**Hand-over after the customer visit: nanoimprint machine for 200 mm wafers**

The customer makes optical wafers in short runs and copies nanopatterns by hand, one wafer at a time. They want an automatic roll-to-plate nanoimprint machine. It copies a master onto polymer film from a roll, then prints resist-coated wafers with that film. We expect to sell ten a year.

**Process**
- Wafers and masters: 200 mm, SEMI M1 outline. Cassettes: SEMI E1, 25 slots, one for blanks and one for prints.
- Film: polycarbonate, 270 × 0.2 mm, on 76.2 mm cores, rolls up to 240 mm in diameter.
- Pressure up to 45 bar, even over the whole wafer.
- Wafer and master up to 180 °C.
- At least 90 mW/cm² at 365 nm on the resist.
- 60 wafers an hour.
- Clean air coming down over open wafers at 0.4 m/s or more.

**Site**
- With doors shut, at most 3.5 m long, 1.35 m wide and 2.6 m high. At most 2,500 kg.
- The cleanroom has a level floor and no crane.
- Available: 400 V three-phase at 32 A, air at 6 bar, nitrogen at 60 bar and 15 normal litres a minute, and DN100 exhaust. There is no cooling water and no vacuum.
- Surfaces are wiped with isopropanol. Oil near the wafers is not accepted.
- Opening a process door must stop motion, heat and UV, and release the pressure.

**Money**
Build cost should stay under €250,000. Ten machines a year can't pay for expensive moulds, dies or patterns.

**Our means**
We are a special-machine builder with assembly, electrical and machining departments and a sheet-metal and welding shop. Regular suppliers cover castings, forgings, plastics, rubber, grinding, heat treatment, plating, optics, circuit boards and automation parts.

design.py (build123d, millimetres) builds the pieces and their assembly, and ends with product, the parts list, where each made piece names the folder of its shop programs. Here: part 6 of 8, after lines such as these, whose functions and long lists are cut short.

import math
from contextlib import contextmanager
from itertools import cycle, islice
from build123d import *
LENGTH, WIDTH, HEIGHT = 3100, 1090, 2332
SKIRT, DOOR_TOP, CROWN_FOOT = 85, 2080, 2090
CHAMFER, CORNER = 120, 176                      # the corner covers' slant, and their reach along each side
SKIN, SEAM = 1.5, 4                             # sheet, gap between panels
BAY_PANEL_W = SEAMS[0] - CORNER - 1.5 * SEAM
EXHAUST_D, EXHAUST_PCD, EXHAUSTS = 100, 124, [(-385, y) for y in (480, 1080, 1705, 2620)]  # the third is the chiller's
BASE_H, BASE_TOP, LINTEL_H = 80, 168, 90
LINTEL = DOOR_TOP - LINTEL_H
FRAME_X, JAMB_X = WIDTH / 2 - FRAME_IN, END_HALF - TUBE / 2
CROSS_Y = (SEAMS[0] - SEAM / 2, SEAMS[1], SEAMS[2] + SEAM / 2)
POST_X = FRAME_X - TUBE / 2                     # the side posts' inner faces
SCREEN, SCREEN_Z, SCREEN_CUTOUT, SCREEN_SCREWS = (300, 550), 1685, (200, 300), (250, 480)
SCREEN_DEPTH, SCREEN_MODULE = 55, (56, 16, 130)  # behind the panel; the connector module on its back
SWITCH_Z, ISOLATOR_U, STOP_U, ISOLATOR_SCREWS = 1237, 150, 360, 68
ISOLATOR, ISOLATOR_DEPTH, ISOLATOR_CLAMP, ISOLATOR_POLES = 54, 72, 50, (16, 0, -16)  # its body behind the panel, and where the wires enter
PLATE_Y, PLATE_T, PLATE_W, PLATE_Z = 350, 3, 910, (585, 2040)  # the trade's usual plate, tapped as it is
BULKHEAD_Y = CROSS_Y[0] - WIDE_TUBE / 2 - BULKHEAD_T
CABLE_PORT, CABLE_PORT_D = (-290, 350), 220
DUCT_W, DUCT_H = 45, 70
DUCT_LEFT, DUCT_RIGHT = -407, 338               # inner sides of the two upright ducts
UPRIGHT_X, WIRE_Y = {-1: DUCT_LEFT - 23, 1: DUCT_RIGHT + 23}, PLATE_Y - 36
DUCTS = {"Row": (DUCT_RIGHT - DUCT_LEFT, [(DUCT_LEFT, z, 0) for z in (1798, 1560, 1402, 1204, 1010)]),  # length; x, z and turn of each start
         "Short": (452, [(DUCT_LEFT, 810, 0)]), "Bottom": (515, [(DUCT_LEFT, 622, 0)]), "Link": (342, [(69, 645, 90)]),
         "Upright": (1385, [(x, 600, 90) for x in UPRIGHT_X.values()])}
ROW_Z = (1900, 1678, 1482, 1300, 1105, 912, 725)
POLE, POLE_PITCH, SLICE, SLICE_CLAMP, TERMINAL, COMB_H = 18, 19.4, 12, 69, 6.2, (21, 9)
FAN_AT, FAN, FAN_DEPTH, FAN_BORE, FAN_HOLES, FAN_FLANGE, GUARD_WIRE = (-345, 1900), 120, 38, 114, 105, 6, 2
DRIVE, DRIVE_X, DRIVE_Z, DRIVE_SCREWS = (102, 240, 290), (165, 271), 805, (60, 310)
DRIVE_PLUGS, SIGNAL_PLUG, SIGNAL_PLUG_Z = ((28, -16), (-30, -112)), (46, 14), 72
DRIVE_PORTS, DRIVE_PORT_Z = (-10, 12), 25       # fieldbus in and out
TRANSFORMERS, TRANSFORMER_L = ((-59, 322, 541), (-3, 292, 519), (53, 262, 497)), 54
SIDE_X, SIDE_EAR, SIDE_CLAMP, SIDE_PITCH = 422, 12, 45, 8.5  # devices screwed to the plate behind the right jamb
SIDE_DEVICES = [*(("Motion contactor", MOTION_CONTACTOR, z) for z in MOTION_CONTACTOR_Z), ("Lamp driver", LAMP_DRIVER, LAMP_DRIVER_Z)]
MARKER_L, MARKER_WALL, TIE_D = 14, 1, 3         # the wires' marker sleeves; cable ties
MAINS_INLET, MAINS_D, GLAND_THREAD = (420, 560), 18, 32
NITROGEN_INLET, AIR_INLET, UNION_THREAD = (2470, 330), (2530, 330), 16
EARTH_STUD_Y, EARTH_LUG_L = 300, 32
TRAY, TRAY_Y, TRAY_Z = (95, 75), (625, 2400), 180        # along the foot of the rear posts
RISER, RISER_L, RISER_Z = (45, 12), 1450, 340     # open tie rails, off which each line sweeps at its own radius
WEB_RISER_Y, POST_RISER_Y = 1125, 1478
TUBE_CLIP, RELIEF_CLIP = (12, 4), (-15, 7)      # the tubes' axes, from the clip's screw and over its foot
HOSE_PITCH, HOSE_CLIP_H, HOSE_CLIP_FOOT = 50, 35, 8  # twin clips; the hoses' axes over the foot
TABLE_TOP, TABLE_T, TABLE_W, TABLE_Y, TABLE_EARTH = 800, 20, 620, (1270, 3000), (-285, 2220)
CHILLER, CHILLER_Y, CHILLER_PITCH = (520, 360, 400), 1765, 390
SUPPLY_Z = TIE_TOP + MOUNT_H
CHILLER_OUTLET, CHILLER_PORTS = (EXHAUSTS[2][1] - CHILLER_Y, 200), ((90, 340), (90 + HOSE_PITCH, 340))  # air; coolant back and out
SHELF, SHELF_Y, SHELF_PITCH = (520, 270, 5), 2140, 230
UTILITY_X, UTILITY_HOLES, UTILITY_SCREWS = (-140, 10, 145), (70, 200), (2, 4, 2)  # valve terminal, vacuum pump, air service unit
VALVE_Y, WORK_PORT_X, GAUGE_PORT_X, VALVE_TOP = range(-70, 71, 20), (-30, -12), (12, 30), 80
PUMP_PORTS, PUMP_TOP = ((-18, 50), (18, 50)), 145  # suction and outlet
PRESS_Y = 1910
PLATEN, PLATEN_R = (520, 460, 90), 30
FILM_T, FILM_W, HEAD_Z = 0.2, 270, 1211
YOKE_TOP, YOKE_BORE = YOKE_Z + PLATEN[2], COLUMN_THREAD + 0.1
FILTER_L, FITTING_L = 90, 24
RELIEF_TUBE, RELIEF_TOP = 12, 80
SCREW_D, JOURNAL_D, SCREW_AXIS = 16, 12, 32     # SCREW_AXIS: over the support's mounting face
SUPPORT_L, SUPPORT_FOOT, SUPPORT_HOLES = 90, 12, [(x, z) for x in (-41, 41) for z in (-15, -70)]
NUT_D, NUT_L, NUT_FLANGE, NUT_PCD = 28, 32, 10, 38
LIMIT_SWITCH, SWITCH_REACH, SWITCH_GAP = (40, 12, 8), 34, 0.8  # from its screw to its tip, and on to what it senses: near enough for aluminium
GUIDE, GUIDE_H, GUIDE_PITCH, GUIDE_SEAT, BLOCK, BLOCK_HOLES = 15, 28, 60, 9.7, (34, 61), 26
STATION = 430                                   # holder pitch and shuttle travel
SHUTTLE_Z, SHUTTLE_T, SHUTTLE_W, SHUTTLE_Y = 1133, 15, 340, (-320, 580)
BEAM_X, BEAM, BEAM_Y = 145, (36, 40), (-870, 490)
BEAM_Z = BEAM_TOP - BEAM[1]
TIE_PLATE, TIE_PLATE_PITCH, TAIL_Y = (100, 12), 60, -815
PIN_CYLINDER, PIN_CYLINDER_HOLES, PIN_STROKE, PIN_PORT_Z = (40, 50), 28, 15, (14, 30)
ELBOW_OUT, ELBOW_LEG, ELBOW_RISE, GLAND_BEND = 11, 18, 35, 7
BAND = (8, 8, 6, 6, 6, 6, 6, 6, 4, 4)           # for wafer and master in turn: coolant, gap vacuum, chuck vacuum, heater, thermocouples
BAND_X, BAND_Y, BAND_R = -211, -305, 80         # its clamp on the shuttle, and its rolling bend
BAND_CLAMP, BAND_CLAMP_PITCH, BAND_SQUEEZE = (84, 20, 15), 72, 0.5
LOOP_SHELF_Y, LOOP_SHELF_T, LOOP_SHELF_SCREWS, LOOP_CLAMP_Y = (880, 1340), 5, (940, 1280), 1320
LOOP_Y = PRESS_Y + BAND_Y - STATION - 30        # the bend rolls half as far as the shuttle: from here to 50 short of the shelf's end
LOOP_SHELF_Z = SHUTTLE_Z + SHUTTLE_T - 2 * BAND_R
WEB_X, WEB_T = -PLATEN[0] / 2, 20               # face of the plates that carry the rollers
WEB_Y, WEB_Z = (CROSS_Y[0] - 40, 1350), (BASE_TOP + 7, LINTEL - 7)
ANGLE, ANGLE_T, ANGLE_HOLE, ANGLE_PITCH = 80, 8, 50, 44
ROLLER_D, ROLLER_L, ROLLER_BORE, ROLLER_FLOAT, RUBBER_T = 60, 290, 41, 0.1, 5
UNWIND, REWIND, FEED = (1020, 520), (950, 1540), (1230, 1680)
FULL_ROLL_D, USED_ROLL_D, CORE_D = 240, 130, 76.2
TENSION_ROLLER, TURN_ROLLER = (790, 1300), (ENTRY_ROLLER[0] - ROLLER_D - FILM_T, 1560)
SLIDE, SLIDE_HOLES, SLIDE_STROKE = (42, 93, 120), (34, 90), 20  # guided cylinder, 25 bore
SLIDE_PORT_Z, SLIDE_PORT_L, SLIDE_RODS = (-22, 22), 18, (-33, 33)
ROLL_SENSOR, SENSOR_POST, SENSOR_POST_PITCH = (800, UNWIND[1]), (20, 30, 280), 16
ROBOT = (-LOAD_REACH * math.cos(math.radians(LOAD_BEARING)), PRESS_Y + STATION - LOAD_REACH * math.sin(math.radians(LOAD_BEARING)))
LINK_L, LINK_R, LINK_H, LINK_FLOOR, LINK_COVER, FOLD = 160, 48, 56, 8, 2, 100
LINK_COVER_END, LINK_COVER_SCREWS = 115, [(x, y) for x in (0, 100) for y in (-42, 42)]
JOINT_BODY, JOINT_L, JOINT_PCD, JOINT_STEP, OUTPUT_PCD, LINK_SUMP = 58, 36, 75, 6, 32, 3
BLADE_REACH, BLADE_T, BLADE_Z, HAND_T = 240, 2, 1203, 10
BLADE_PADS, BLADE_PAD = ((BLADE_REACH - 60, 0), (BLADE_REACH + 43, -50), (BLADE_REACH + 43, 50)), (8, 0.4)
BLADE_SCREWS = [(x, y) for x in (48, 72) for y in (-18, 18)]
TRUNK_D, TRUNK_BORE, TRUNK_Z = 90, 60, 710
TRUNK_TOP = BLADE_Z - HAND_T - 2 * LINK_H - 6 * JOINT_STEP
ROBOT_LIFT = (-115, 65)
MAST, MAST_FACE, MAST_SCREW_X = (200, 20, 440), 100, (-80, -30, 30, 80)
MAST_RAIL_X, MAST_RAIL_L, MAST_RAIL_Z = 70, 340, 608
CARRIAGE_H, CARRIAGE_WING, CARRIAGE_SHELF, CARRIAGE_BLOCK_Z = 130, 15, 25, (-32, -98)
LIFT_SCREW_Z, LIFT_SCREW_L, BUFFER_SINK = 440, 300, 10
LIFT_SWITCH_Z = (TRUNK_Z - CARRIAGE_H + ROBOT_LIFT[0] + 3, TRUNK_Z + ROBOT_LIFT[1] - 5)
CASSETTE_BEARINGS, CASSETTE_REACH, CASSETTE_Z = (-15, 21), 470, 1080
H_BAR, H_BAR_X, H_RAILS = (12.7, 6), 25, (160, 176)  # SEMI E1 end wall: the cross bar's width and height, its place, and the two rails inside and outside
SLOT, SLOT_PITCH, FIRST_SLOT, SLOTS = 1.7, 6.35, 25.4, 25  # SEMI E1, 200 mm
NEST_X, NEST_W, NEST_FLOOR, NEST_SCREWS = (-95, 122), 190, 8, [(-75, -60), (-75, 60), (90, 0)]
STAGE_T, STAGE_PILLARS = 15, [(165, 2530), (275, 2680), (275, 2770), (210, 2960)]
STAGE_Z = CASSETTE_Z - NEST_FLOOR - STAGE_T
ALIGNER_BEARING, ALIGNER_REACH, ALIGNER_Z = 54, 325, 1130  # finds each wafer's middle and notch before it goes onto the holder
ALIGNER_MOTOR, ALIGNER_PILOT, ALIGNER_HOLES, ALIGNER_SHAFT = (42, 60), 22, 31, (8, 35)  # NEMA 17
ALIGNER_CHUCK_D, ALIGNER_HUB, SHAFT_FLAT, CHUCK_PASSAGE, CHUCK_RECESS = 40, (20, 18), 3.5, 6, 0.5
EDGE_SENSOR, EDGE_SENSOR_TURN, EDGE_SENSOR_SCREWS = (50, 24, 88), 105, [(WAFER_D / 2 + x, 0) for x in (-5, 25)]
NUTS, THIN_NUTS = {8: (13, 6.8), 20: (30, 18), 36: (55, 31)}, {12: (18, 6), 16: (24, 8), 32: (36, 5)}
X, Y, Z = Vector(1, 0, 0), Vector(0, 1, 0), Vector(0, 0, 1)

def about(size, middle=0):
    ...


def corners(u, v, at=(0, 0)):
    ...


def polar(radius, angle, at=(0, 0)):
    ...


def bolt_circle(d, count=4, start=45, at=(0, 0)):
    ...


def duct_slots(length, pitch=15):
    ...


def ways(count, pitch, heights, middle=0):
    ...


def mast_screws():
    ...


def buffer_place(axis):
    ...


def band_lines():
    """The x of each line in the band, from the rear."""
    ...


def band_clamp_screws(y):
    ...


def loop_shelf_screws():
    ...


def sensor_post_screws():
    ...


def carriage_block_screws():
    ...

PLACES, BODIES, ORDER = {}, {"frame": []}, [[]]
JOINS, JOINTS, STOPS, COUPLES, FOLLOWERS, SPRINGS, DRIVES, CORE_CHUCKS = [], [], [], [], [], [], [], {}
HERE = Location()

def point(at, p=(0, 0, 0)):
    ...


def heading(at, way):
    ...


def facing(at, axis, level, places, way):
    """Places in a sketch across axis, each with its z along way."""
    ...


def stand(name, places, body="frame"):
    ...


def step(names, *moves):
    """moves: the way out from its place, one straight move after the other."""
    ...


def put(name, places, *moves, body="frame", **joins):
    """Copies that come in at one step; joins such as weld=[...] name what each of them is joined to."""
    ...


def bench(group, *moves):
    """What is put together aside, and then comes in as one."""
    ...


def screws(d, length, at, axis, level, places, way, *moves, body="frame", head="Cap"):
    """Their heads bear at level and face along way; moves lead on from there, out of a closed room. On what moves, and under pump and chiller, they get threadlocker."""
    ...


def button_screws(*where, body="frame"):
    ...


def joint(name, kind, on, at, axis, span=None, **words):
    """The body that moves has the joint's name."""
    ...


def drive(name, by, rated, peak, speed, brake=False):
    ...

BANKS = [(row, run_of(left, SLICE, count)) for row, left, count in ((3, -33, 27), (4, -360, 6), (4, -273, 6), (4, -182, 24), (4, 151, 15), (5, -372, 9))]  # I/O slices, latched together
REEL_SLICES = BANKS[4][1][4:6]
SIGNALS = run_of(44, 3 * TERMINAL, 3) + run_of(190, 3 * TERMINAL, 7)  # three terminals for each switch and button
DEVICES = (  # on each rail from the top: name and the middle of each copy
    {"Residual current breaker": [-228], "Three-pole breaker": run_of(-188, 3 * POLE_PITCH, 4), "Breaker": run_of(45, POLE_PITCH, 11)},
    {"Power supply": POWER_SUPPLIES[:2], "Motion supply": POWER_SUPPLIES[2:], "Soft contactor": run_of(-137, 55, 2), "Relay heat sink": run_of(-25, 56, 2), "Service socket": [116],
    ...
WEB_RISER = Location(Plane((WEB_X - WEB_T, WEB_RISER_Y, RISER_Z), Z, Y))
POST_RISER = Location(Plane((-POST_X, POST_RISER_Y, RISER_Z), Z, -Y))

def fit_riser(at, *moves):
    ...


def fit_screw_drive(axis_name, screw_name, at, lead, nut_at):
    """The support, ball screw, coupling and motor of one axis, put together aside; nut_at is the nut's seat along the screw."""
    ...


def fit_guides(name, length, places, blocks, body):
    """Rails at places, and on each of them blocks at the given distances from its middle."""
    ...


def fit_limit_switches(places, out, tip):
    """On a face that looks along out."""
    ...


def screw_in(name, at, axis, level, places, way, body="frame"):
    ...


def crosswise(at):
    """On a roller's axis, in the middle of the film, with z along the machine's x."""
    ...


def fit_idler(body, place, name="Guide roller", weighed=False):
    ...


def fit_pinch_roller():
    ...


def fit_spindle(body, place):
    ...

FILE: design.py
def fit_barrel_sensor(name, face, back, body="frame"):
    """Screwed through a piece whose far side lies so far back from the sensor's face, and locked there."""
    out = heading(face, -Z)
    put(name, face, out * 70, body=body)
    put("Sensor nut", face * Pos(0, 0, -back - THIN_NUTS[12][1]), out * 70, body=body)


def fit_roll_sensor():
    """Measures the full roll, for the unwind's torque and the warning at the film's end."""
    with bench("roll sensor", X * 500):
        put("Sensor post", Pos(WEB_X, *ROLL_SENSOR))
        fit_barrel_sensor("Roll sensor", Location(Plane((0, ROLL_SENSOR[0] + 20, ROLL_SENSOR[1]), X, Y)), 20 + SENSOR_POST[0] / 2)
    screws(6, 30, HERE, "x", WEB_X - WEB_T, sensor_post_screws(), -X)


def fit_film_unit():
    with bench("film unit", Y * 93, -X * 900):
        put("Web plate", Pos(WEB_X, WEB_Y[0], WEB_Z[0]))
        fit_pinch_roller()
        for body, place in (("unwind", UNWIND), ("rewind", REWIND), ("feed", FEED)):
            fit_spindle(body, place)
        fit_riser(WEB_RISER)
        fit_roll_sensor()
        put("Loop shelf", Pos(WEB_X, LOOP_SHELF_Y[0], LOOP_SHELF_Z), X * 500)
        button_screws(5, 16, HERE, "x", WEB_X + LOOP_SHELF_T, loop_shelf_screws(), X)
        fit_idler("tension roller", TENSION_ROLLER, "Relieved roller", True)
    fit_web_angle(Pos(WEB_X, CROSS_Y[0], BASE_TOP), -Y * 200, X * 900)
    fit_web_angle(Pos(WEB_X, CROSS_Y[0], LINTEL) * Rot(180, 0, 0), -Y * 200, X * 900)


def fit_web_angle(at, *moves):
    put("Web angle", at, heading(at, X + Z) * 5, *moves)
    screws(6, 20, at, "z", ANGLE_T, [(ANGLE_HOLE, y) for y in about(ANGLE_PITCH)], Z, *moves, head="Flange")
    screws(6, 20, at, "x", ANGLE_T, [(y, ANGLE_HOLE) for y in about(ANGLE_PITCH)], X, *moves, head="Flange")


def fit_band_clamps():
    for body, y, z, length in (("frame", LOOP_CLAMP_Y, LOOP_SHELF_Z, 20), ("shuttle", PRESS_Y + BAND_Y, SHUTTLE_Z + SHUTTLE_T, 25)):
        way = Y * (WEB_Y[1] + 40 - y), -X * 600
        put("Band clamp", Pos(BAND_X, y, z), Z * 20, *way, body=body)
        screws(5, length, HERE, "z", z + BAND_CLAMP[2], band_clamp_screws(y), Z, *way, body=body)


def fit_film():
    for name, body, place in (("Full film roll", "unwind", UNWIND), ("Used film roll", "rewind", REWIND)):
        put(name, crosswise(place), X * 750, body=body, press=CORE_CHUCKS[body])  # slid on, and gripped when the chuck expands
    ORDER[-1].append({"put": [stand(name, Pos(0, *UNWIND))[0] for name in ("Fresh film", "Stamp film", "Used film")], "in_place": "threaded"})


def fit_arm_joint(body, on, at, turn, span):
    """An actuator whose flange stands at `at`; gives the place of what its output carries."""
    output = at * Rot(0, 0, turn)
    actuator = step(stand("Joint actuator", at, on) + stand("Joint output", output, body), Z * 60)
    button_screws(4, 16, at, "z", JOINT_STEP, bolt_circle(JOINT_PCD), Z, body=on)
    joint(body, "hinge", on, at, Z, span)
    drive(body, actuator, 4, 11, 360)
    return output * Pos(0, 0, 2 * JOINT_STEP)


def fit_robot():
    axis, top = Pos(*ROBOT, 0), TABLE_TOP - TABLE_T
    carriage, screw = axis * Pos(0, 0, TRUNK_Z), axis * Pos(0, MAST_FACE - SCREW_AXIS, LIFT_SCREW_Z) * Rot(0, 0, 180)
    nut_at = TRUNK_Z - CARRIAGE_H - LIFT_SCREW_Z
    with bench("robot lift", -Z * 20, Y * 500):
        put("Robot mast", axis * Pos(0, MAST_FACE, top))
        fit_limit_switches([point(axis, (-MAST[0] / 2, MAST_FACE + SWITCH_GAP + SWITCH_REACH - GUIDE_H, z)) for z in LIFT_SWITCH_Z], -X, -Y)
        fit_guides("Mast rail", MAST_RAIL_L, [axis * Pos(x, MAST_FACE, MAST_RAIL_Z) * Rot(90, 0, 0) for x in (-MAST_RAIL_X, MAST_RAIL_X)],
                   [TRUNK_Z + z - MAST_RAIL_Z for z in CARRIAGE_BLOCK_Z], "lift")
        with bench("lift drive", -Y * 100):
            fit_screw_drive("lift", "Lift", screw, 10, nut_at)
            put("Robot carriage", carriage, Z * 200, body="lift")
            screws(5, 20, screw, "z", nut_at - NUT_FLANGE, bolt_circle(NUT_PCD), -Z, body="lift")
            for name, z, way in (("Long buffer", -CARRIAGE_H, -Z), ("Short buffer", -BUFFER_SINK, Z)):
                screw_in(name, carriage, "z", z, [buffer_place((0, MAST_FACE - SCREW_AXIS))], way, "lift")
        screws(6, 25, screw, "y", SUPPORT_FOOT - SCREW_AXIS, SUPPORT_HOLES, Y)
        screws(4, 20, carriage, "y", MAST_FACE - GUIDE_H - CARRIAGE_WING, carriage_block_screws(), -Y, body="lift")
    screws(8, 30, HERE, "z", TABLE_TOP - 9, mast_screws(), Z)
    joint("lift", "slide", "frame", carriage * Pos(MAST_RAIL_X, MAST_FACE - GUIDE, CARRIAGE_BLOCK_Z[0]), Z, ROBOT_LIFT)
    put("Robot trunk", carriage, Z * 700, body="lift")
    screws(6, 40, carriage, "z", -CARRIAGE_SHELF, bolt_circle(JOINT_PCD), -Z, body="lift")
    at, on = axis * Pos(0, 0, TRUNK_TOP), "lift"
    for body, turn, span in (("shoulder", CASSETTE_BEARINGS[0] + FOLD, (-130, 80)), ("elbow", -2 * FOLD, (-10, 130))):
        link = fit_arm_joint(body, on, at, turn, span)
        put("Arm link", link, Z * 100, body=body)
        put("Cap screw M4x12", facing(link, "z", LINK_FLOOR, bolt_circle(OUTPUT_PCD), Z), Z * 100, body=body)
        put("Link cover", link * Pos(0, 0, LINK_H), Z * 30, body=body)
        button_screws(4, 10, link, "z", LINK_H + LINK_COVER, LINK_COVER_SCREWS, Z, body=body)
        at, on = link * Pos(LINK_L, 0, LINK_H), body
    hand = fit_arm_joint("wrist", on, at, FOLD, (-90, 90))
    put("Robot hand", hand, Z * 30, body="wrist")
    screws(4, 12, hand, "z", LINK_FLOOR, bolt_circle(OUTPUT_PCD), Z, body="wrist")
    blade = put("Blade", hand * Pos(0, 0, HAND_T), Z * 30, body="wrist")
    put("Wafer pad", [hand * Pos(*p, HAND_T + BLADE_T) for p in BLADE_PADS], Z * 30, body="wrist", glue=blade)
    button_screws(4, 10, hand, "z", HAND_T + BLADE_T, BLADE_SCREWS, Z, body="wrist")


def fit_aligner():
    at = Pos(*polar(ALIGNER_REACH, ALIGNER_BEARING, ROBOT), STAGE_Z) * Rot(0, 0, ALIGNER_BEARING + EDGE_SENSOR_TURN)
    motor, tip = step(stand("Aligner motor", at) + stand("Aligner shaft", at, "aligner"), -Z * 50), at * Pos(0, 0, ALIGNER_SHAFT[1])
    screws(3, 16, at, "z", STAGE_T - 4, corners(ALIGNER_HOLES, ALIGNER_HOLES), Z)
    put("Aligner chuck", tip, Z * 30, body="aligner")
    screws(4, 6, tip, "x", SHAFT_FLAT + 6, [(0, -ALIGNER_HUB[1] / 2)], X, body="aligner", head="Set")
    put("Edge sensor", at * Pos(0, 0, STAGE_T), Z * 30)
    screws(4, 20, at, "z", 0, EDGE_SENSOR_SCREWS, -Z)
    joint("aligner", "hinge", "frame", at, Z)
    drive("aligner", motor, 0.2, 0.3, 720)


def fit_cassettes():
    put("Stage pillar", [Pos(*p, TABLE_TOP) for p in STAGE_PILLARS], Z * 50)
    screws(10, 40, HERE, "z", TABLE_TOP - TABLE_T, STAGE_PILLARS, -Z)
    with bench("cassette stage", Z * 300, -X * 140, Y * 800):
        put("Cassette stage", Pos(*ROBOT, STAGE_Z))
        fit_aligner()
        for bearing in CASSETTE_BEARINGS:
            fit_barrel_sensor("Cassette sensor", Pos(*polar(CASSETTE_REACH + H_BAR_X, bearing, ROBOT), CASSETTE_Z - 1), CASSETTE_Z - 1 - STAGE_Z)
    screws(10, 25, HERE, "z", STAGE_Z + STAGE_T - 10.5, STAGE_PILLARS, Z)
    for k, bearing in enumerate(CASSETTE_BEARINGS):
        at = Pos(*polar(CASSETTE_REACH, bearing, ROBOT), CASSETTE_Z) * Rot(0, 0, bearing)
        nest = put("Cassette nest", at, Z * 300, -X * 200, Y * 800)
        screws(4, 12, at, "z", -4.5, NEST_SCREWS, Z, Z * 300, -X * 200, Y * 800)
        with bench(f"cassette {k + 1}", Z * 300, -X * 200, Y * 800):
            cassette = put("Cassette", at, rests=nest)
            if k == 0:
                put("Wafer", at * Pos(0, 0, FIRST_SLOT + (SLOTS - 1) * SLOT_PITCH - SLOT / 2), heading(at, -X) * 220, rests=cassette)


def reach_for(bearing, distance=None):
    """The arm's joints with the blade's middle at that distance, or drawn in."""
    fold = FOLD if distance is None else math.degrees(math.acos((distance - BLADE_REACH) / (2 * LINK_L)))
    return {"shoulder": round(bearing - CASSETTE_BEARINGS[0] + fold - FOLD, 2), "elbow": round(2 * (FOLD - fold), 2), "wrist": round(fold - FOLD, 2)}


def film_at(travel):
    """The rollers' and rolls' joints with the film run on by so much."""
    wheels = {"unwind": -FULL_ROLL_D, "rewind": USED_ROLL_D, **dict.fromkeys(("feed", "entry roller", "peel roller", "return roller"), ROLLER_D),
              **dict.fromkeys(("tension roller", "turn roller", "pinch roller"), -ROLLER_D)}
    return {name: round(math.degrees(2 * travel / d)) for name, d in wheels.items()}


# ======================================================================== Wires, cables and tubes
# A route is a list of corners. A terminal is the route from a device's clamp into the nearest duct.

PHASE, NEUTRAL, EARTH, CONTROL, SIGNAL = "black plastic", "#2f74b8 plastic", "#9db83a green and yellow plastic", "#27327e plastic", "white plastic"
SHEATH, MOTOR_CABLE, FIELDBUS, AIR_TUBE, COOLANT_TUBE = "#606060 rubber", "#f07820 rubber", "#58b858 rubber", "#3c8ce0 plastic", "#dce6ea plastic"
CORES = "#8c8c8c plastic", CONTROL, SIGNAL, "#6b4226 plastic"  # of the sensors' and valves' cables
PHASE_CORES, MARKER = ("black rubber", "#5a3c2c rubber", SHEATH), "#f2b80c plastic"
DUCT_Z = [z for name in ("Row", "Short", "Bottom") for _, z, _ in DUCTS[name][1]]  # the duct under each row
HOSE_BEND, CABLE_BEND = 10, 3.5                 # radii, in diameters
CABLES, IN_TRAY, ON_RISERS, MARKER_PLACES = [], [], {}, {}


def eased(points, radius, body="frame"):
    """Points and directions along straight legs, with each corner rounded."""
    points = [Vector(*p) for p in points]
    legs = [(a, b) for a, b in zip(points, points[1:]) if (b - a).length > 1]
    through = []
    for k, (a, b) in enumerate(legs):
        way, length = (b - a).normalized(), (b - a).length
        ease = min(radius, length / 2)
        for s in sorted({round(ease if k else 0, 1), round(length - ease if k < len(legs) - 1 else length, 1)}):
            through.append([body, [round(v, 1) for v in a + way * s], [round(v, 3) for v in way]])
    return through


def swept(points, radius, body="frame"):
    """The same with a true arc at each corner, for which the legs are long enough."""
    ends = [Vector(*points[0])] + [Vector(*b) for a, b in zip(points, points[1:]) if math.dist(a, b) > 1]
    legs = [(b - a).normalized() for a, b in zip(ends, ends[1:])]
    stations = [(ends[0], legs[0])]
    for corner, a, b in zip(ends[1:], legs, legs[1:]):
        reach = radius * (a - b).length / (a + b).length
        stations += [(corner - a * reach, a), (corner + b * reach, b)] if reach > 0.5 else []
    stations.append((ends[-1], legs[-1]))
    stations = [here for here, following in zip(stations, stations[1:]) if (following[0] - here[0]).length > 0.5] + stations[-1:]
    return [[body, [round(v, 1) for v in p], [round(v, 3) for v in way]] for p, way in stations]


def line(d, finish, points, radius=200, then=()):
    """A cable on the frame; then: what follows on other bodies."""
    CABLES.append({"d": d, "finish": finish, "through": [*eased(points, radius), *then]})


def hose(d, finish, points, then=()):
    line(d, finish, [], then=[*swept(points, HOSE_BEND * d), *then])


def sleeve(d, finish, start, toward, length, skip=0):
    """Over a line's straight leg, from skip past its start."""
    way = (Vector(*toward) - Vector(*start)).normalized()
    line(d, finish, [Vector(*start) + way * s for s in (skip, skip + length)])


def cable_tie(d, start, end):
    """Round a bundle d across, in the middle of a leg."""
    ring = Location(Plane((Vector(*start) + Vector(*end)) / 2, z_dir=Vector(*end) - Vector(*start)))
    r = (d + TIE_D) / 2
    line(TIE_D, "black plastic", [point(ring, (u * r, v * r, 0)) for u, v in ((1, 0), (1, 1), (-1, 1), (-1, -1), (1, -1), (1, 0))])


def nearest_slot(name, start, at):
    return min((start + u for u in duct_slots(DUCTS[name][0])), key=lambda u: abs(u - at))


def upright_slot(z):
    return nearest_slot("Upright", DUCTS["Upright"][1][0][1], z)


def into_duct(row, x, side):
    """Through the nearest slot in the top (1) or bottom (-1) of the duct under a row, to the height of a slot in the upright duct."""
    slot = nearest_slot("Row" if row < 5 else "Short" if row == 5 else "Bottom", DUCT_LEFT, x)
    return [(slot, WIRE_Y, DUCT_Z[row] + side * (DUCT_W / 2 + 4)), (slot, WIRE_Y, upright_slot(DUCT_Z[row]))]


def terminal(row, x, height, depth, face=False):
    """On a device's top, bottom or face."""
    start, up = (x, PLATE_Y - depth, ROW_Z[row] + height), height > 0 and not face
    mouth, inside = into_duct(row - up, x, -1 if up else 1)
    if face:
        bow = start[1] - 24 - height / 4  # an upper clamp's wire passes in front of a lower one's
        lead = [(x, bow, start[2]), (x, bow, min(mouth[2] + 22, ROW_Z[row] - 66))]
        MARKER_PLACES[start] = (*lead, MARKER_L, 8)
    else:
        straight = min(2 * MARKER_L, abs(mouth[2] - start[2]) - 1)
        lead = [(x, start[1], start[2] + math.copysign(straight, height))]
        if straight > MARKER_L:
            MARKER_PLACES[start] = (start, lead[0], min(MARKER_L, straight - 8))
    return [start, *lead, mouth, inside]


def poles(row, name, height, depth, count=1, pitch=0, shift=0, face=False):
    """For each device of that name, its terminals at that height."""
    return [[terminal(row, x, height, depth, face) for x, _ in ways(count, pitch, [0], middle + shift)] for middle in DEVICES[row][name]]


def channels(bank):
    """The free clamps of a bank of I/O slices, in the order in which they are taken; the first slice takes its 24 V."""
    row, (first, *slices) = BANKS[bank]
    slices = {4: slices[::2] + slices[1::2], 5: slices[::-1]}.get(bank, slices)
    clamps = [(first, 16), (first, -38)] + [(x + u, height) for pair in ((-2, -20), (16, -38)) for x in slices for u, height in zip((2, -2), pair)]
    return (terminal(row, x, height, SLICE_CLAMP, True) for x, height in clamps)


def along_upright(start, side, z):
    """From a terminal's duct into the left (-1) or right (1) upright one, and along that to z."""
    return [*start, (UPRIGHT_X[side], WIRE_Y, start[-1][2]), (UPRIGHT_X[side], WIRE_Y, z)]


def wires(d, finish, starts, ends):
    """From terminal to terminal through the ducts; the two lowest ducts reach the left upright only."""
    for a, b in zip(starts, ends):
        side = 1 if a[-1][0] + b[-1][0] > 0 and min(a[-1][2], b[-1][2]) > DUCT_Z[5] + DUCT_W else -1
        line(d, finish, (a if a[-1][2] == b[-1][2] else along_upright(a, side, b[-1][2])) + b[::-1], 12)


def side_clamps(device, side):
    """The terminals on top of (1) or under (-1) a device beside the right upright duct."""
    _, size, z = SIDE_DEVICES[device]
    y, edge = PLATE_Y - SIDE_CLAMP, z + side * size[2] / 2
    slot = upright_slot(edge + 28 * side)
    return [[(x, y, edge), (x, y, slot), (UPRIGHT_X[1], WIRE_Y, slot)] for x, _ in ways(5, SIDE_PITCH, [0], SIDE_X)]


def over_to_right(start):
    """From the two lowest ducts, the way to the right upright leads through the duct above them."""
    return along_upright(start, -1, upright_slot(DUCT_Z[4])) if start[-1][2] < DUCT_Z[5] + DUCT_W else start


def side_wires(d, finish, starts, ends):
    for a, b in zip(starts, ends):
        line(d, finish, along_upright(over_to_right(a), 1, b[-1][2]) + b[::-1], 12)


def supply_poles(height):
    """Both 24 V supplies and the 48 V one: mains on top (1), outputs below (-1)."""
    return [unit for name in ("Power supply", "Motion supply") for unit in poles(1, name, 67 * height, 112, 4, 10)]


def safety_poles(height):
    return poles(5, "Safety terminal", height, SLICE_CLAMP, 2, SLICE, face=True)

def column(devices, k=0):
    return [terminals[k] for terminals in devices]


def strip(name, height):
    """The terminal strip: wires come to its top (1), cables leave its bottom (-1)."""
    return poles(2, name, 31 * height, 28, 3 if name == "Terminal group" else 1, TERMINAL)


def signal_strip(height):
    return [[terminal(2, x, 31 * height, 28) for x, _ in ways(3, TERMINAL, [0], middle)] for middle in SIGNALS]


def relay_poles(height):
    """The plain relays, then the guided ones: contacts on top (1), coils below (-1)."""
    return poles(1, "Relay socket", 41 * height, 40, 2, 7) + poles(2, "Relay socket", 41 * height, 40, 2, 7)


def wire_incoming():
    """From the gland to the busbars."""
    (y, z), top, back = MAINS_INLET, ROW_Z[0] + 47, PLATE_Y - 32
    switch = [(WIDTH / 2 - ISOLATOR_CLAMP, CORNER + SEAM + ISOLATOR_U + u) for u in ISOLATOR_POLES]
    breaker, slot, (below, above) = poles(0, "Residual current breaker", -49, 32, 4, POLE_PITCH)[0], upright_slot(SWITCH_Z + 50), about(ISOLATOR, SWITCH_Z)
    inlet = eased([(-WIDTH / 2 - 33, y, z), (-30, y, z), (290, y, 380), (425, y, 400), (425, y, SWITCH_Z + 60)], 90)
    line(MAINS_D, "black rubber", [], then=inlet)

    def core(k, d, finish, down, *tail):
        """Leaves the sheath beside the main switch, and arches over to come down at (x, y)."""
        line(d, finish, [], then=inlet + eased([*onto([inlet[-1][1]], (None, None, SWITCH_Z + 110 + 7 * k), (*down, None)), *tail], 25)[1:])

    for k, (finish, end) in enumerate(((NEUTRAL, breaker[3]), (EARTH, strip("Earth terminal", -1)[0][0]))):
        down = (PLATE_W / 2 + 18 + 6 * k, WIRE_Y)
        core(3 + k, 5, finish, down, (*down, slot), *along_upright(end, 1, slot)[::-1])
    lug = (EARTH_LUG_L - 10 - FRAME_X, EARTH_STUD_Y, BASE_TOP + 7.5)
    line(5, EARTH, [*along_upright(strip("Earth terminal", 1)[0][0], -1, 300), (UPRIGHT_X[-1] + 10, *lug[1:]), lug], 20)
    for k, ((x, y, z), finish, clamp) in enumerate(zip(TRANSFORMERS, PHASE_CORES, switch)):
        drop, duct = PLATE_Y - 20 - 10 * k, (DUCT_LEFT - 12 - 9 * k, PLATE_Y - 20)
        core(k, 6, finish, clamp, (*clamp, above))
        line(6, finish, [(*clamp, below), (*clamp, below - 70), (420, drop, below - 140), (420, drop, 440 + 9 * k), (220, y, 460 + 9 * k), (x + 90, y, z), (x - 90, y, z),
                         (-220, y, 370 - 9 * k), (*duct, 350), (*duct, ROW_Z[1])], 60, eased(along_upright(breaker[k], -1, ROW_Z[1] + 60)[::-1], 18))
        pole, feed, behind = breaker[k][0][0], DEVICES[0]["Three-pole breaker"][0] + (k - 1) * POLE_PITCH, (breaker[2][0][0] + 6 * (k - 1), PLATE_Y - 5)
        line(6, PHASE, onto([(pole, back, top + 2)], (None, None, top + 58), (*behind, top + 72), (None, None, top + 4 + 6 * k), (feed, None, None), (None, PLATE_Y - 20, None)), 18)
        for start, way in (((*clamp, above), Z), ((*clamp, below), -Z), ((pole, back, top + 2), Z)):
            sleeve(9, MARKER, start, Vector(*start) + way, 2 * MARKER_L)
        start, end, over = DEVICES[0]["Three-pole breaker"][3] + (k - 1) * POLE_PITCH, DEVICES[0]["Breaker"][(0, 3, 5)[k]], top + 40 + 5 * k
        line(6, PHASE, [(start, back, top + COMB_H[0]), (start, back, over), (end, back, over), (end, back, top + COMB_H[1])], 25)
    pole = breaker[3][0][0]
    line(6, NEUTRAL, [*along_upright(strip("Neutral terminal", 1)[0][0], -1, top + 80), (pole, back, top + 80), (pole, back, top + 2)], 18)


def wire_mains():
    """From the breakers to the supplies, and to the circuits of the terminal strip."""
    triples, singles = poles(0, "Three-pole breaker", -47, 32, 3, POLE_PITCH), column(poles(0, "Breaker", -47, 32))
    supplies, socket, contacts = supply_poles(1), poles(1, "Service socket", -38, 36, 3, 11)[0], relay_poles(1)
    circuits, neutrals, earths = strip("Terminal group", 1), column(strip("Neutral terminal", 1)), column(strip("Earth terminal", 1))
    for feed, fed in zip([triples[0], *supplies[:2], triples[1], circuits[0]], supplies + circuits[:2]):
        wires(3, PHASE, feed[:3], fed)
    contactors, solid = [list(zip(poles(1, name, height, 96, 2, pitch, shift), poles(1, name, -height, 96, 2, pitch, shift)))
                         for name, height, pitch, shift in (("Soft contactor", 52, 14, -7), ("Relay heat sink", 46, 12, -13))]
    for feed, (into, out), (relay_in, relay_out), circuit in zip(triples[2:], contactors, solid, circuits[2:]):
        wires(4, PHASE, [*feed[:2], *out, relay_out[0]], [*into, relay_in[0], circuit[1], circuit[0]])
    wires(3, PHASE, singles, [*column(contacts[:4]), socket[0], *column(circuits[8:13]), contacts[10][0]])
    wires(3, PHASE, column(contacts[:4] + contacts[10:11], 1), column(circuits[4:8] + contacts[4:5]))
    for (finish, start), end in zip([(PHASE, contacts[4][1]), *mains_cores(9)[1:]], side_clamps(2, 1)[::2]):  # to the lamp's driver
        side_wires(3, finish, [start], [end])
    wires(3, NEUTRAL, [neutrals[0], *neutrals[4:13]], [*neutrals[4:13], socket[2]])
    wires(3, EARTH, earths[1:], [*column(supplies, 3), socket[1]])


def wire_motion_power(fuses, inlet, relays, common):
    """Three fused feeds pass both contactors in series. Each safety channel holds one coil, and the mirror contacts report back."""
    (first_in, first_out), (second_in, second_out) = [[side_clamps(k, side) for side in (-1, 1)] for k in (0, 1)]
    reels, check = [[terminal(4, x + u, 16, SLICE_CLAMP, True) for u in (-2, 2)] for x in REEL_SLICES], safety_poles(-38)[0]
    side_wires(3, CONTROL, [*fuses, *first_out[:3], inlet, *column(reels)], first_in[:3] + second_in[:3] + second_out[:3])
    wires(3, CONTROL, column(reels, 1), common)
    side_wires(2.5, CONTROL, [check[0], first_out[3], check[1]], [first_in[3], second_in[3], second_out[3]])
    side_wires(2.5, CONTROL, [*relays, next(common), next(common)], column([first_in, second_in, first_out, second_out], 4))


def wire_controls(banks):
    """24 and 48 V from the supplies through the fuses to what they feed, and the signals on the mounting plate."""
    supplies, feeds, safety = supply_poles(-1), poles(5, "Fuse terminal group", 31, 36, 5, 8), safety_poles(-20)
    fuses = poles(5, "Fuse terminal group", -31, 36, 5, 8)
    common = cycle(poles(1, "Common terminal block", -31, 28, 9, TERMINAL)[0])
    contacts, coils = relay_poles(1), relay_poles(-1)
    wires(3, CONTROL, [supplies[0][0], supplies[1][0], supplies[1][1], supplies[2][0]], column(feeds))
    for group in feeds:
        wires(2.5, CONTROL, group[1::2], group[2::2])
    wires(3, CONTROL, column(supplies, 3) + column(strip("Neutral terminal", 1)[13:]), poles(1, "Common terminal block", 31, 28, 9, TERMINAL)[0])
    fan = [[*[(x, y, FAN_AT[1] - FAN_BORE / 2 + 1.4) for y in (PLATE_Y + PLATE_T + FAN_FLANGE, WIRE_Y)], *into_duct(0, x, 1)] for x in about(6, FAN_AT[0])]
    inlets = [[next(bank), next(bank)] for bank in banks]
    loads = [*poles(3, "Embedded PC", -54, 40, 2, 12), *poles(6, "Network switch", -52, 40, 2, 5), fan, safety[0], *poles(6, "Bus terminal", -2, SLICE_CLAMP, 2, 4, face=True),
             *[inlets[k] for k in (0, 1, 3, 5)]]
    wires(2.5, CONTROL, fuses[0] + fuses[1], column(loads) + [contacts[5][0]])
    wires(2.5, CONTROL, [fuses[2][3], contacts[6][0], fuses[2][4], contacts[8][0], fuses[2][0]], column(contacts[6:10] + contacts[11:]))
    heater_coils = poles(1, "Soft contactor", 52, 84, 2, 6, 16)
    wires(2.5, CONTROL, [contacts[9][1], heater_coils[0][0], contacts[11][1]], [heater_coils[0][0], heater_coils[1][0], inlets[2][0]])
    wire_motion_power(fuses[3][:3], inlets[4][0], column(contacts[6:10:3], 1), common)
    wires(2.5, CONTROL, column(coils[6:]), [end for pair in safety[1:] for end in pair])
    wires(2.5, CONTROL, column(coils[:6]) + column(poles(1, "Relay heat sink", 46, 96, shift=-7)), banks[3])
    wires(2.5, CONTROL, column(loads + inlets[2::2] + coils + heater_coils, 1) + column(poles(1, "Relay heat sink", -46, 96, shift=-7)), common)
    signals = signal_strip(1)
    wires(2.5, CONTROL, [end for group in signals[:6] for end in group[::2]], [end for height in (-2, 16) for pair in safety_poles(height) for end in pair])
    for bank, groups in ((5, signals[6:8]), (3, signals[8:])):
        wires(2.5, SIGNAL, [end for group in groups for end in group], banks[bank])
    wires(2.5, PHASE, column(signals[:6], 1), banks[1])  # the stop button's feed and the guards' holding magnets
    wires(2.5, CONTROL, [[(x + u, y, z + 39), (x + u, y, z + 50), (x + u, y + 20, z + 44), (x + u, y + 42, z + 36), (x + u, y + 42, z - 40), (x - 45, y + 42, z - 80 + u), (u - 92, WIRE_Y, z - 55), *into_duct(6, u - 92, -1)]
                         for x, y, z in TRANSFORMERS for u in (-12, -4)], banks[0])
    middle, front_y = sum(DRIVE_X) / 2, PLATE_Y - DRIVE[1] - 6
    for k, x in enumerate(DRIVE_X):
        for u, end in ((0, contacts[7 + k][1]), (7, next(common))):  # safe torque off
            line(4, CONTROL, [(x + u, 170, DRIVE_Z + DRIVE[2] / 2), (x + u, 170, 975), (x - 10 + u, 300, 962), *along_upright(into_duct(4, x - 10 + 2 * u, -1), 1, end[-1][2]), *end[::-1]], 14)
        for plug, way, d, finish, start in ((0, 1, 3, CONTROL, fuses[2][1 + k]), (0, -1, 3, CONTROL, next(common)), (1, -2, 3, EARTH, strip("Earth terminal", -1)[k][0]),
                                            *[(1, pole, 3, PHASE, end) for pole, end in enumerate(strip("Terminal group", -1)[k])]):
            u, z = DRIVE_PLUGS[plug][0], DRIVE_Z + DRIVE_PLUGS[plug][1] + 8 * way
            line(d, finish, [*along_upright(over_to_right(start), 1, 562 + 4 * way), (middle + 6 * way, front_y + 30, 615), (middle + 4 * way, front_y - 25, 645), (x + u, front_y - 28, z), (x + u, front_y, z)], 15)


def wire_fieldbus():
    face, port = PLATE_Y - DRIVE[1] + 12, DRIVE_Z + DRIVE_PORT_Z
    first, out, into, last = sockets = [middle + u for middle in DRIVE_X for u in DRIVE_PORTS]
    coil = [(258 + (44 + k / 3) * math.cos(a) + 14 * math.sin(a), 105 + 1.2 * k, 538 + (84 - k / 3) * math.sin(a)) for k in range(32) for a in [math.radians(20 - 45 * k)]]
    line(6, FIELDBUS, [(first, face, port), (first, face - 42, port), (170, 85, 620), (95, 110, 455), (-70, 140, 390), (-235, 180, 450), (-345, 215, 660), (-350, 220, 1268), (-326, 245, 1268), (-326, 268, 1268)])
    line(6, FIELDBUS, [(out, face, port), (out, face - 42, port), ((out + into) / 2, face - 52, port - 32), (into, face - 42, port), (into, face, port)])
    line(6, FIELDBUS, [(last, face, port), (last, face - 42, port), (268, 90, 640), *coil, (361, 315, 540), (361, 315, 900)], 60,
         eased(along_upright(poles(4, "Bus terminal", -52, 40)[0][0], 1, 950)[::-1], 25))
    fifth, sixth = [[terminal(row, slices[0], height, SLICE_CLAMP, True) for height in (-2, -20)] for row, slices in (BANKS[1], BANKS[5])]  # a row's first slice is its coupler
    line(6, FIELDBUS, along_upright([(303, 290, 1335), (330, 285, 1335), (333, 270, 1275), *into_duct(3, 310, 1)], -1, fifth[0][-1][2]) + fifth[0][::-1], 25)
    wires(5, FIELDBUS, [fifth[1], sixth[1]], [sixth[0], poles(6, "Bus terminal", -52, 40)[0][0]])
    wires(5, "black rubber", [[(-326, 268, 1316), (-326, 235, 1316), (-372, 235, 1300), *into_duct(3, -372, 1)]], poles(6, "Network switch", -33, 62, shift=-26, face=True)[0])
    for x in sockets:  # the plugs' boots
        sleeve(13, FIELDBUS, (x, face, port), (x, 0, port), 24)
    module = (WIDTH / 2 - SCREEN_DEPTH - SCREEN_MODULE[1] / 2, CORNER + SEAM + BAY_PANEL_W / 2, SCREEN_Z - SCREEN_MODULE[2] / 2)
    line(8, "black rubber", [(-300, 268, 1292), (-300, 225, 1292), (-310, 240, 1130), (-320, 250, 900), (-420, 260, 950), (-420, 260, 2020), (385, 260, 2020), (352, 240, 1800), (338, 240, 1610),
                             (400, 260, 1480), (module[0], 300, 1460), (*module[:2], 1460), module], 90)  # video, touch and 24 V for the panel PC


def in_tray(d, y):
    """The next free lane: through the bulkhead's port and along the tray as far as y."""
    layer, u = divmod(sum(IN_TRAY) + d / 2, TRAY[0] - 20)
    IN_TRAY.append(d)
    x, z, port = 12 + u - POST_X, TRAY_Z + 8 + 9 * layer, (CABLE_PORT[0] - 78 + u, CABLE_PORT[1] - 45 + 12 * layer)
    return [(port[0], BULKHEAD_Y - 70, port[1]), (port[0], BULKHEAD_Y + 45, port[1]), (x, BULKHEAD_Y + 150, z + TRAY[1] + 20), (x, BULKHEAD_Y + 260, z), (x, y, z)]


def out_of_tray(d, y, z):
    way = in_tray(d, y)
    return [*way, (way[-1][0], y, z)]


def on_riser(d, riser, z):
    """The next free lane of a riser, as far as z. Its lines lie in layers, and are tied to it."""
    taken = ON_RISERS.setdefault(tuple(point(riser)), [])
    layer, u = divmod(sum(taken) + d / 2, RISER[0])
    taken.append(d)
    x, y, foot = point(riser, (0, -RISER[1] - 6 - 9 * layer, u - RISER[0] / 2))
    return [(x, y, foot + 80), (x, y, z)]


def up_riser(d, riser, z):
    """Along the tray from the bulkhead, and up a riser to z."""
    lane = on_riser(d, riser, z)
    return out_of_tray(d, lane[0][1], RISER_Z - 30) + lane


def onto(route, *corners):
    """On from a route's end; None in a corner keeps that coordinate."""
    for corner in corners:
        route = [*route, tuple(b if a is None else a for a, b in zip(corner, route[-1]))]
    return route


def strip_cable(side, z, cores):
    """cores: (finish, terminal). They fan out in the first one's duct, or at z in the upright duct if they land on several rows; gives the sheath's way to z."""
    first = cores[0][1][-1]
    sheath = along_upright([first], side, z)
    if any(end[-1][2] != first[2] for _, end in cores):
        sheath, cores = sheath[-1:], [(finish, along_upright(end, side, z)) for finish, end in cores]
    for finish, end in cores:
        line(2.5, finish, end + sheath[:1], 15)
    return sheath


def coloured(terminals, count=None):
    return list(zip(cycle(CORES), islice(terminals, count)))


def down_and_away(d, route):
    return eased([(UPRIGHT_X[-1], WIRE_Y, 580), (UPRIGHT_X[-1], WIRE_Y, 480), *route], 5 * d)


def field_cable(d, cores, route, then=()):
    """Down the left upright duct, to a plug."""
    line(d, SHEATH, [*strip_cable(-1, 620, cores), (UPRIGHT_X[-1], WIRE_Y, 590)], 15, [*down_and_away(d, route), *then])


def sleeved_wires(d, cores, route, then, tails):
    """The same way, as single wires in a sleeve; tails: each one's way on from the sleeve's end."""
    shared = [*down_and_away(d, route), *then]
    line(d, SHEATH, [], then=shared)
    for (finish, end), tail in zip(cores, tails):
        line(round(d / 3, 1), finish, along_upright(end, -1, 590), 15, shared + tail)
    return shared


def signal_cable(d, bank, count, route, then=()):
    """With so many cores, from the next free clamps of a bank."""
    field_cable(d, coloured(bank, count), route, then)


def mains_cores(circuit):
    return [(finish, strip(name, -1)[circuit][0]) for finish, name in ((PHASE, "Terminal group"), (NEUTRAL, "Neutral terminal"), (EARTH, "Earth terminal"))]


def wire_motors():
    foot = DRIVE_Z - DRIVE[2] / 2
    wedge, shuttle, lift = [point(at, (48, 0, -118)) for at in PLACES["Servo motor"]]
    unwind, rewind, feed = [point(at, (0, -48, -145)) for at in PLACES["Reel motor"] + PLACES["Feed motor"]]
    drops = ([(150, 200, foot), (158, 230, 530), (250, 520, 290), (200, 545, 232)], [(190, 220, foot), (200, 250, 520), (350, 400, 350), (350, 530, 215)],
             [(290, 260, foot), (300, 280, 520), (450, 340, 440), (450, 540, 262)], [(290, 300, foot), (300, 310, 530), (462, 360, 450), (462, 555, 238)])
    routes = (onto(up_riser(12, POST_RISER, wedge[2]), (wedge[0] - 40, wedge[1], None), wedge),
              onto(up_riser(12, POST_RISER, UNDER_BEAMS), (shuttle[0] - 110, POST_RISER_Y - 70, None), (None, PRESS_Y + BEAM_Y[0] - 40, None), (None, *shuttle[1:]), shuttle),
              onto(in_tray(12, lift[1] - 120), (lift[0] - 110, *lift[1:]), lift),
              onto(up_riser(12, WEB_RISER, feed[2] - 110), (*feed[:2], None), feed))
    bundle = [(130, 546, 228), (-60, 546, 256), (-200, 486, 211), (-400, 446, 206)]
    for drop, route, (dy, dz) in zip(drops, routes, corners(12, 12)):
        line(12, MOTOR_CABLE, [*drop, *[(x, y + dy, z + dz) for x, y, z in bundle], (-420, 450, 290), route[0]], then=eased(route, 50)[1:])
        sleeve(14, "black rubber", *drop[:2], 70)  # shrunk over the screen's end
    for leg in zip(bundle, bundle[1:]):
        cable_tie(29, *leg)
    for k, route in enumerate((onto(in_tray(7, unwind[1]), (*unwind[:2], unwind[2] - 70), unwind), onto(up_riser(7, WEB_RISER, rewind[2] - 70), (*rewind[:2], None), rewind))):
        stripped = (REEL_SLICES[k], 235, ROW_Z[4] - 38)
        line(7, "black rubber", [(stripped[0], PLATE_Y - SLICE_CLAMP, stripped[2]), stripped, (330, 200, 975), (400, 220, 860), (400, 260, 520), (60, 420, 250 + 8 * k), (-380, 420, 240 + 8 * k), route[0]],
             then=eased(route, 35)[1:])


SUPPLIES = [Pos(x, SHELF_Y, SUPPLY_Z + SHELF[2]) for x in UTILITY_X]
OVER_YOKE, TABLE_EDGE, TABLE_CROSSING, HOLDERS = YOKE_TOP + 4, -TABLE_W / 2 - 10, ROBOT[1] - 130, ("master holder", "wafer holder")
UNDER_BEAMS, YOKE_FRONT = BEAM_Z - TIE_PLATE[1] - 7, PRESS_Y - PLATEN[1] / 2


def from_valve(valve, x, d):
    """From a port on top of the valve terminal down into the tray, toward the bulkhead."""
    port = point(SUPPLIES[0], (x, VALVE_Y[valve], VALVE_TOP))
    return onto(out_of_tray(d, port[1] + x / 5, port[2] + 100 + x), (*port[:2], None), port)[::-1]


def tube_to_riser(d, start, z):
    """From the far end of the tray up the post's riser."""
    lane = on_riser(d, POST_RISER, z)
    return onto(start, (None, lane[0][1], None), (None, None, RISER_Z - 10)) + lane


def to_yoke(route, y):
    """From the post's riser, behind the turn roller's arm, to where the head's web plate is level with the yoke's top."""
    return onto(route, (WEB_X - 2 * WEB_T, y, OVER_YOKE))


def along_yoke(route, shift):
    """On along the yoke's rear edge, past its middle."""
    return onto(to_yoke(route, YOKE_FRONT), (WEB_X + shift, YOKE_FRONT + 60, None), (None, PRESS_Y + 30, None))


def over_table(route, end, *tail):
    """From the tray round the table's rear edge, over its top, and up to end."""
    top = TABLE_TOP + 4
    return onto(route, (TABLE_EDGE - 10, None, None), (None, None, top + 14), (TABLE_EDGE + 70, None, top), (end[0], None, None), (None, end[1], None), end, *tail)


def pipe_air():
    ports = [(x, z) for x in DEVICES[6]["Pressure terminal"] for z in (-4, -38)]
    for k, (x, z) in enumerate(ports[:10] + ports[12:18]):
        sag = [(x + 35 + z, 235, 470 + z), (-300, 330, 410 + z)] if k >= 10 else [(x + 75 + 2 * z, 240, 560), (-245 + z, 340, 400 + 4 * k)]
        route = from_valve(k // 2, GAUGE_PORT_X[k % 2], 4)[::-1]
        bend = Vector(x, 235 - z / 3, ROW_Z[6] + z)
        marked = bend + (Vector(*sag[0]) - bend).normalized() * (20 + 2 * MARKER_L)
        line(4, "#b01822 plastic" if k >= 10 else "#e4e4e4 plastic", [(x, PLATE_Y - 70, bend.Z), bend, marked], 20, eased([marked, *sag, route[0]], 90)[1:] + eased(route, 40)[1:])
        sleeve(4 + MARKER_WALL, MARKER, marked, bend, 2 * MARKER_L)
    valves, pump, unit = SUPPLIES
    line(8, AIR_TUBE, onto([(18 - WIDTH / 2, *AIR_INLET)], (UTILITY_X[2], None, None), point(unit, (0, 220, 125)), point(unit, (0, 80, 125))), 80)
    hose(8, AIR_TUBE, [point(unit, (0, -80, 125)), point(unit, (0, -180, 125)), point(valves, (0, -180, 20)), point(valves, (0, -88, 20))])
    hose(8, "black plastic", [point(pump, (*PUMP_PORTS[0], PUMP_TOP)), point(pump, (*PUMP_PORTS[0], 250)), point(pump, (-80, 190, 250)), point(valves, (0, 200, 20)), point(valves, (0, 88, 20))])
    outlet = point(pump, (*PUMP_PORTS[1], PUMP_TOP))
    start = onto(out_of_tray(8, outlet[1], outlet[2] + 140), (outlet[0], None, None), outlet)[:-5:-1]
    hose(8, "black plastic", onto(tube_to_riser(8, start, LINTEL - 120), (*EXHAUSTS[1], None), (None, None, CROWN_FOOT + 60)))
    pinch, peel = PLACES["Guided cylinder"]
    for k, (x, z) in enumerate(zip(WORK_PORT_X, SLIDE_PORT_Z)):
        for valve, cylinder in enumerate((pinch, peel)):
            port, start = point(cylinder, (SLIDE[0] / 2, 0, z)), from_valve(valve, x, 6)[:4]
            clear = port[0] + 87 - 7 * k
            if cylinder is pinch:
                way = onto(tube_to_riser(6, start, port[2]), (WEB_X - 2 * WEB_T, WEB_Y[1] + 4, None), (clear, None, None))
            else:
                way = onto(along_yoke(tube_to_riser(6, start, OVER_YOKE), -8 - 7 * k), (clear, PRESS_Y + 140, OVER_YOKE + 78 + 7 * k), (None, port[1], None))
            hose(6, AIR_TUBE, onto(way, (None, *port[1:]), port))
    for x, z in zip(WORK_PORT_X, PIN_PORT_Z):
        master, wafer = [point(at, (-PIN_CYLINDER[0] / 2, 0, z)) for at in PLACES["Pin cylinder"]]
        hose(6, AIR_TUBE, onto(from_valve(2, x, 0)[:2], (TABLE_EDGE - z, None, None), (None, wafer[1], None), (None, None, wafer[2]), wafer))
        hose(6, AIR_TUBE, onto(tube_to_riser(6, from_valve(3, x, 6)[:4], master[2]), (WEB_X, master[1], None), master))


def pipe_gas():
    """Nitrogen from the rear union to the filter, and from the manifold to the head. Vent and relief valve each blow off under the top frame into an exhaust spigot."""
    feed, relief = point(PLACES["Gas filter"][0], (0, 0, FILTER_L - 12)), point(PLACES["Relief valve"][0], (0, 0, RELIEF_TOP - 12))
    head, outlet, vent = [point(at, (0, 0, FITTING_L - 12)) for at in PLACES["Gas fitting"]]
    on_yoke, on_frame, beside = [point(PLACES[name][0], (u, 0, z)) for name, (u, z) in (("Tube clip", TUBE_CLIP), ("Twin tube clip", TUBE_CLIP), ("Twin tube clip", RELIEF_CLIP))]
    lane, (x, y), top = in_tray(6, NITROGEN_INLET[0])[-1], EXHAUSTS[3], (None, None, CROWN_FOOT + 60)
    way = tube_to_riser(6, [(18 - WIDTH / 2, *NITROGEN_INLET), (lane[0], *NITROGEN_INLET), lane], on_yoke[2])
    for d, route in ((6, onto(way, (WEB_X + 60, None, None), (None, on_yoke[1], None), (feed[0], None, None), (None, None, feed[2] - 60), (None, feed[1], None), feed)),
                     (6, onto([outlet], (None, None, head[2]), head)),
                     (6, onto([vent], (None, on_frame[1], None), (None, None, on_frame[2]), (x, None, None), (x, y, None), top)),
                     (RELIEF_TUBE, onto([relief], (None, None, relief[2] + 100), (vent[0] - 30, beside[1], None), (None, None, beside[2]), (x + 20, None, None), (None, y, None), top))):
        line(d, "stainless steel", [], then=swept(route, CABLE_BEND * d))


def at_elbow(at, out):
    """On the axis of an elbow's leg."""
    return point(at, (out, 0, ELBOW_OUT))


def into_elbow(at, body):
    """The last points of a line that is pushed into an elbow."""
    return eased([at_elbow(at, ELBOW_LEG + 4), at_elbow(at, 8)], 0, body)


def through_elbow(at, body, *corners):
    return swept(onto([at_elbow(at, GLAND_BEND), at_elbow(at, 0)], *corners), GLAND_BEND, body)


def backward(through):
    return [[body, p, [-v for v in way]] for body, p, way in reversed(through)]


def band_level(k):
    return LOOP_SHELF_Z + BAND[k] / 2


def along_band(k, start, elbow, body):
    """Line k of the band: from start to the shelf's clamp, round the rolling bend to the shuttle's, along the fence and into an elbow on a holder.
    The wafer's lines lie under the master's, and stay on the fence until they have passed the master's elbows."""
    d, x, low, clamp = BAND[k], band_lines()[k], band_level(k), PRESS_Y + BAND_Y
    high, apex = low + 2 * BAND_R, at_elbow(elbow, 55)
    lane = (d / 2 - SHUTTLE_W / 2, clamp + 118, high + sum((BAND[::2] + BAND[1::2])[:k // 2 + k % 2 * len(BAND) // 2]))
    loop = [["frame", [x, LOOP_Y, low], [0, -1, 0]], ["frame", [x, LOOP_Y - BAND_R, low + BAND_R], [0, 0, 1]], ["frame", [x, LOOP_Y, high], [0, 1, 0]]]
    way = [(x, clamp - 15, high), (x, clamp + 46, high), lane, *([] if k % 2 else [(lane[0], PRESS_Y + STATION / 2, lane[2])]), apex, at_elbow(elbow, 8)]
    deck = swept(way, HOSE_BEND * d, "shuttle")[:-3] + swept(way, HOSE_BEND * d, body)[-3:]
    return onto(start, (x, LOOP_CLAMP_Y + 90, low), (None, LOOP_CLAMP_Y, None)), loop + deck


def pipe_holders():
    """Coolant from the chiller through the lamp and both holders in turn, and back: on clips of its own, and all the way over the drip trays. Vacuum from two valves."""
    master_in, master_out, wafer_in, wafer_out, lamp_in, lamp_out = PLACES["Coolant elbow"]
    on_table, (down, up) = [[point(at, (u, 0, HOSE_CLIP_H)) for u in about(HOSE_PITCH)] for at in PLACES["Hose clip"]]
    back, flow = [onto([(-CHILLER[0] / 2, CHILLER_Y + y, SUPPLY_Z + z)], (seat[0], None, None), (None, None, band_level(0))) for (y, z), seat in zip(CHILLER_PORTS, on_table)]
    into, out_of = [onto([at_elbow(elbow, 8), at_elbow(elbow, ELBOW_LEG + BAND_R)], (*seat[:2], None)) for elbow, seat in ((lamp_in, up), (lamp_out, down))]
    hose(8, COOLANT_TUBE, flow + onto(into, (None, None, HEAD_Z))[::-1])
    hose(8, COOLANT_TUBE, *along_band(1, onto(out_of, (None, None, band_level(1))), master_in, "master holder"))
    line(8, COOLANT_TUBE, [], then=backward(into_elbow(master_out, "master holder")) + into_elbow(wafer_in, "wafer holder"))
    hose(8, COOLANT_TUBE, *along_band(0, back, wafer_out, "wafer holder"))
    for k, (elbow, lane) in enumerate(zip(PLACES["Vacuum elbow"], (3, 5, 2, 4))):
        start = tube_to_riser(6, from_valve(4 + k // 2, WORK_PORT_X[k % 2], 6)[:4], band_level(lane))
        hose(6, "black plastic", *along_band(lane, start, elbow, HOLDERS[k // 2]))
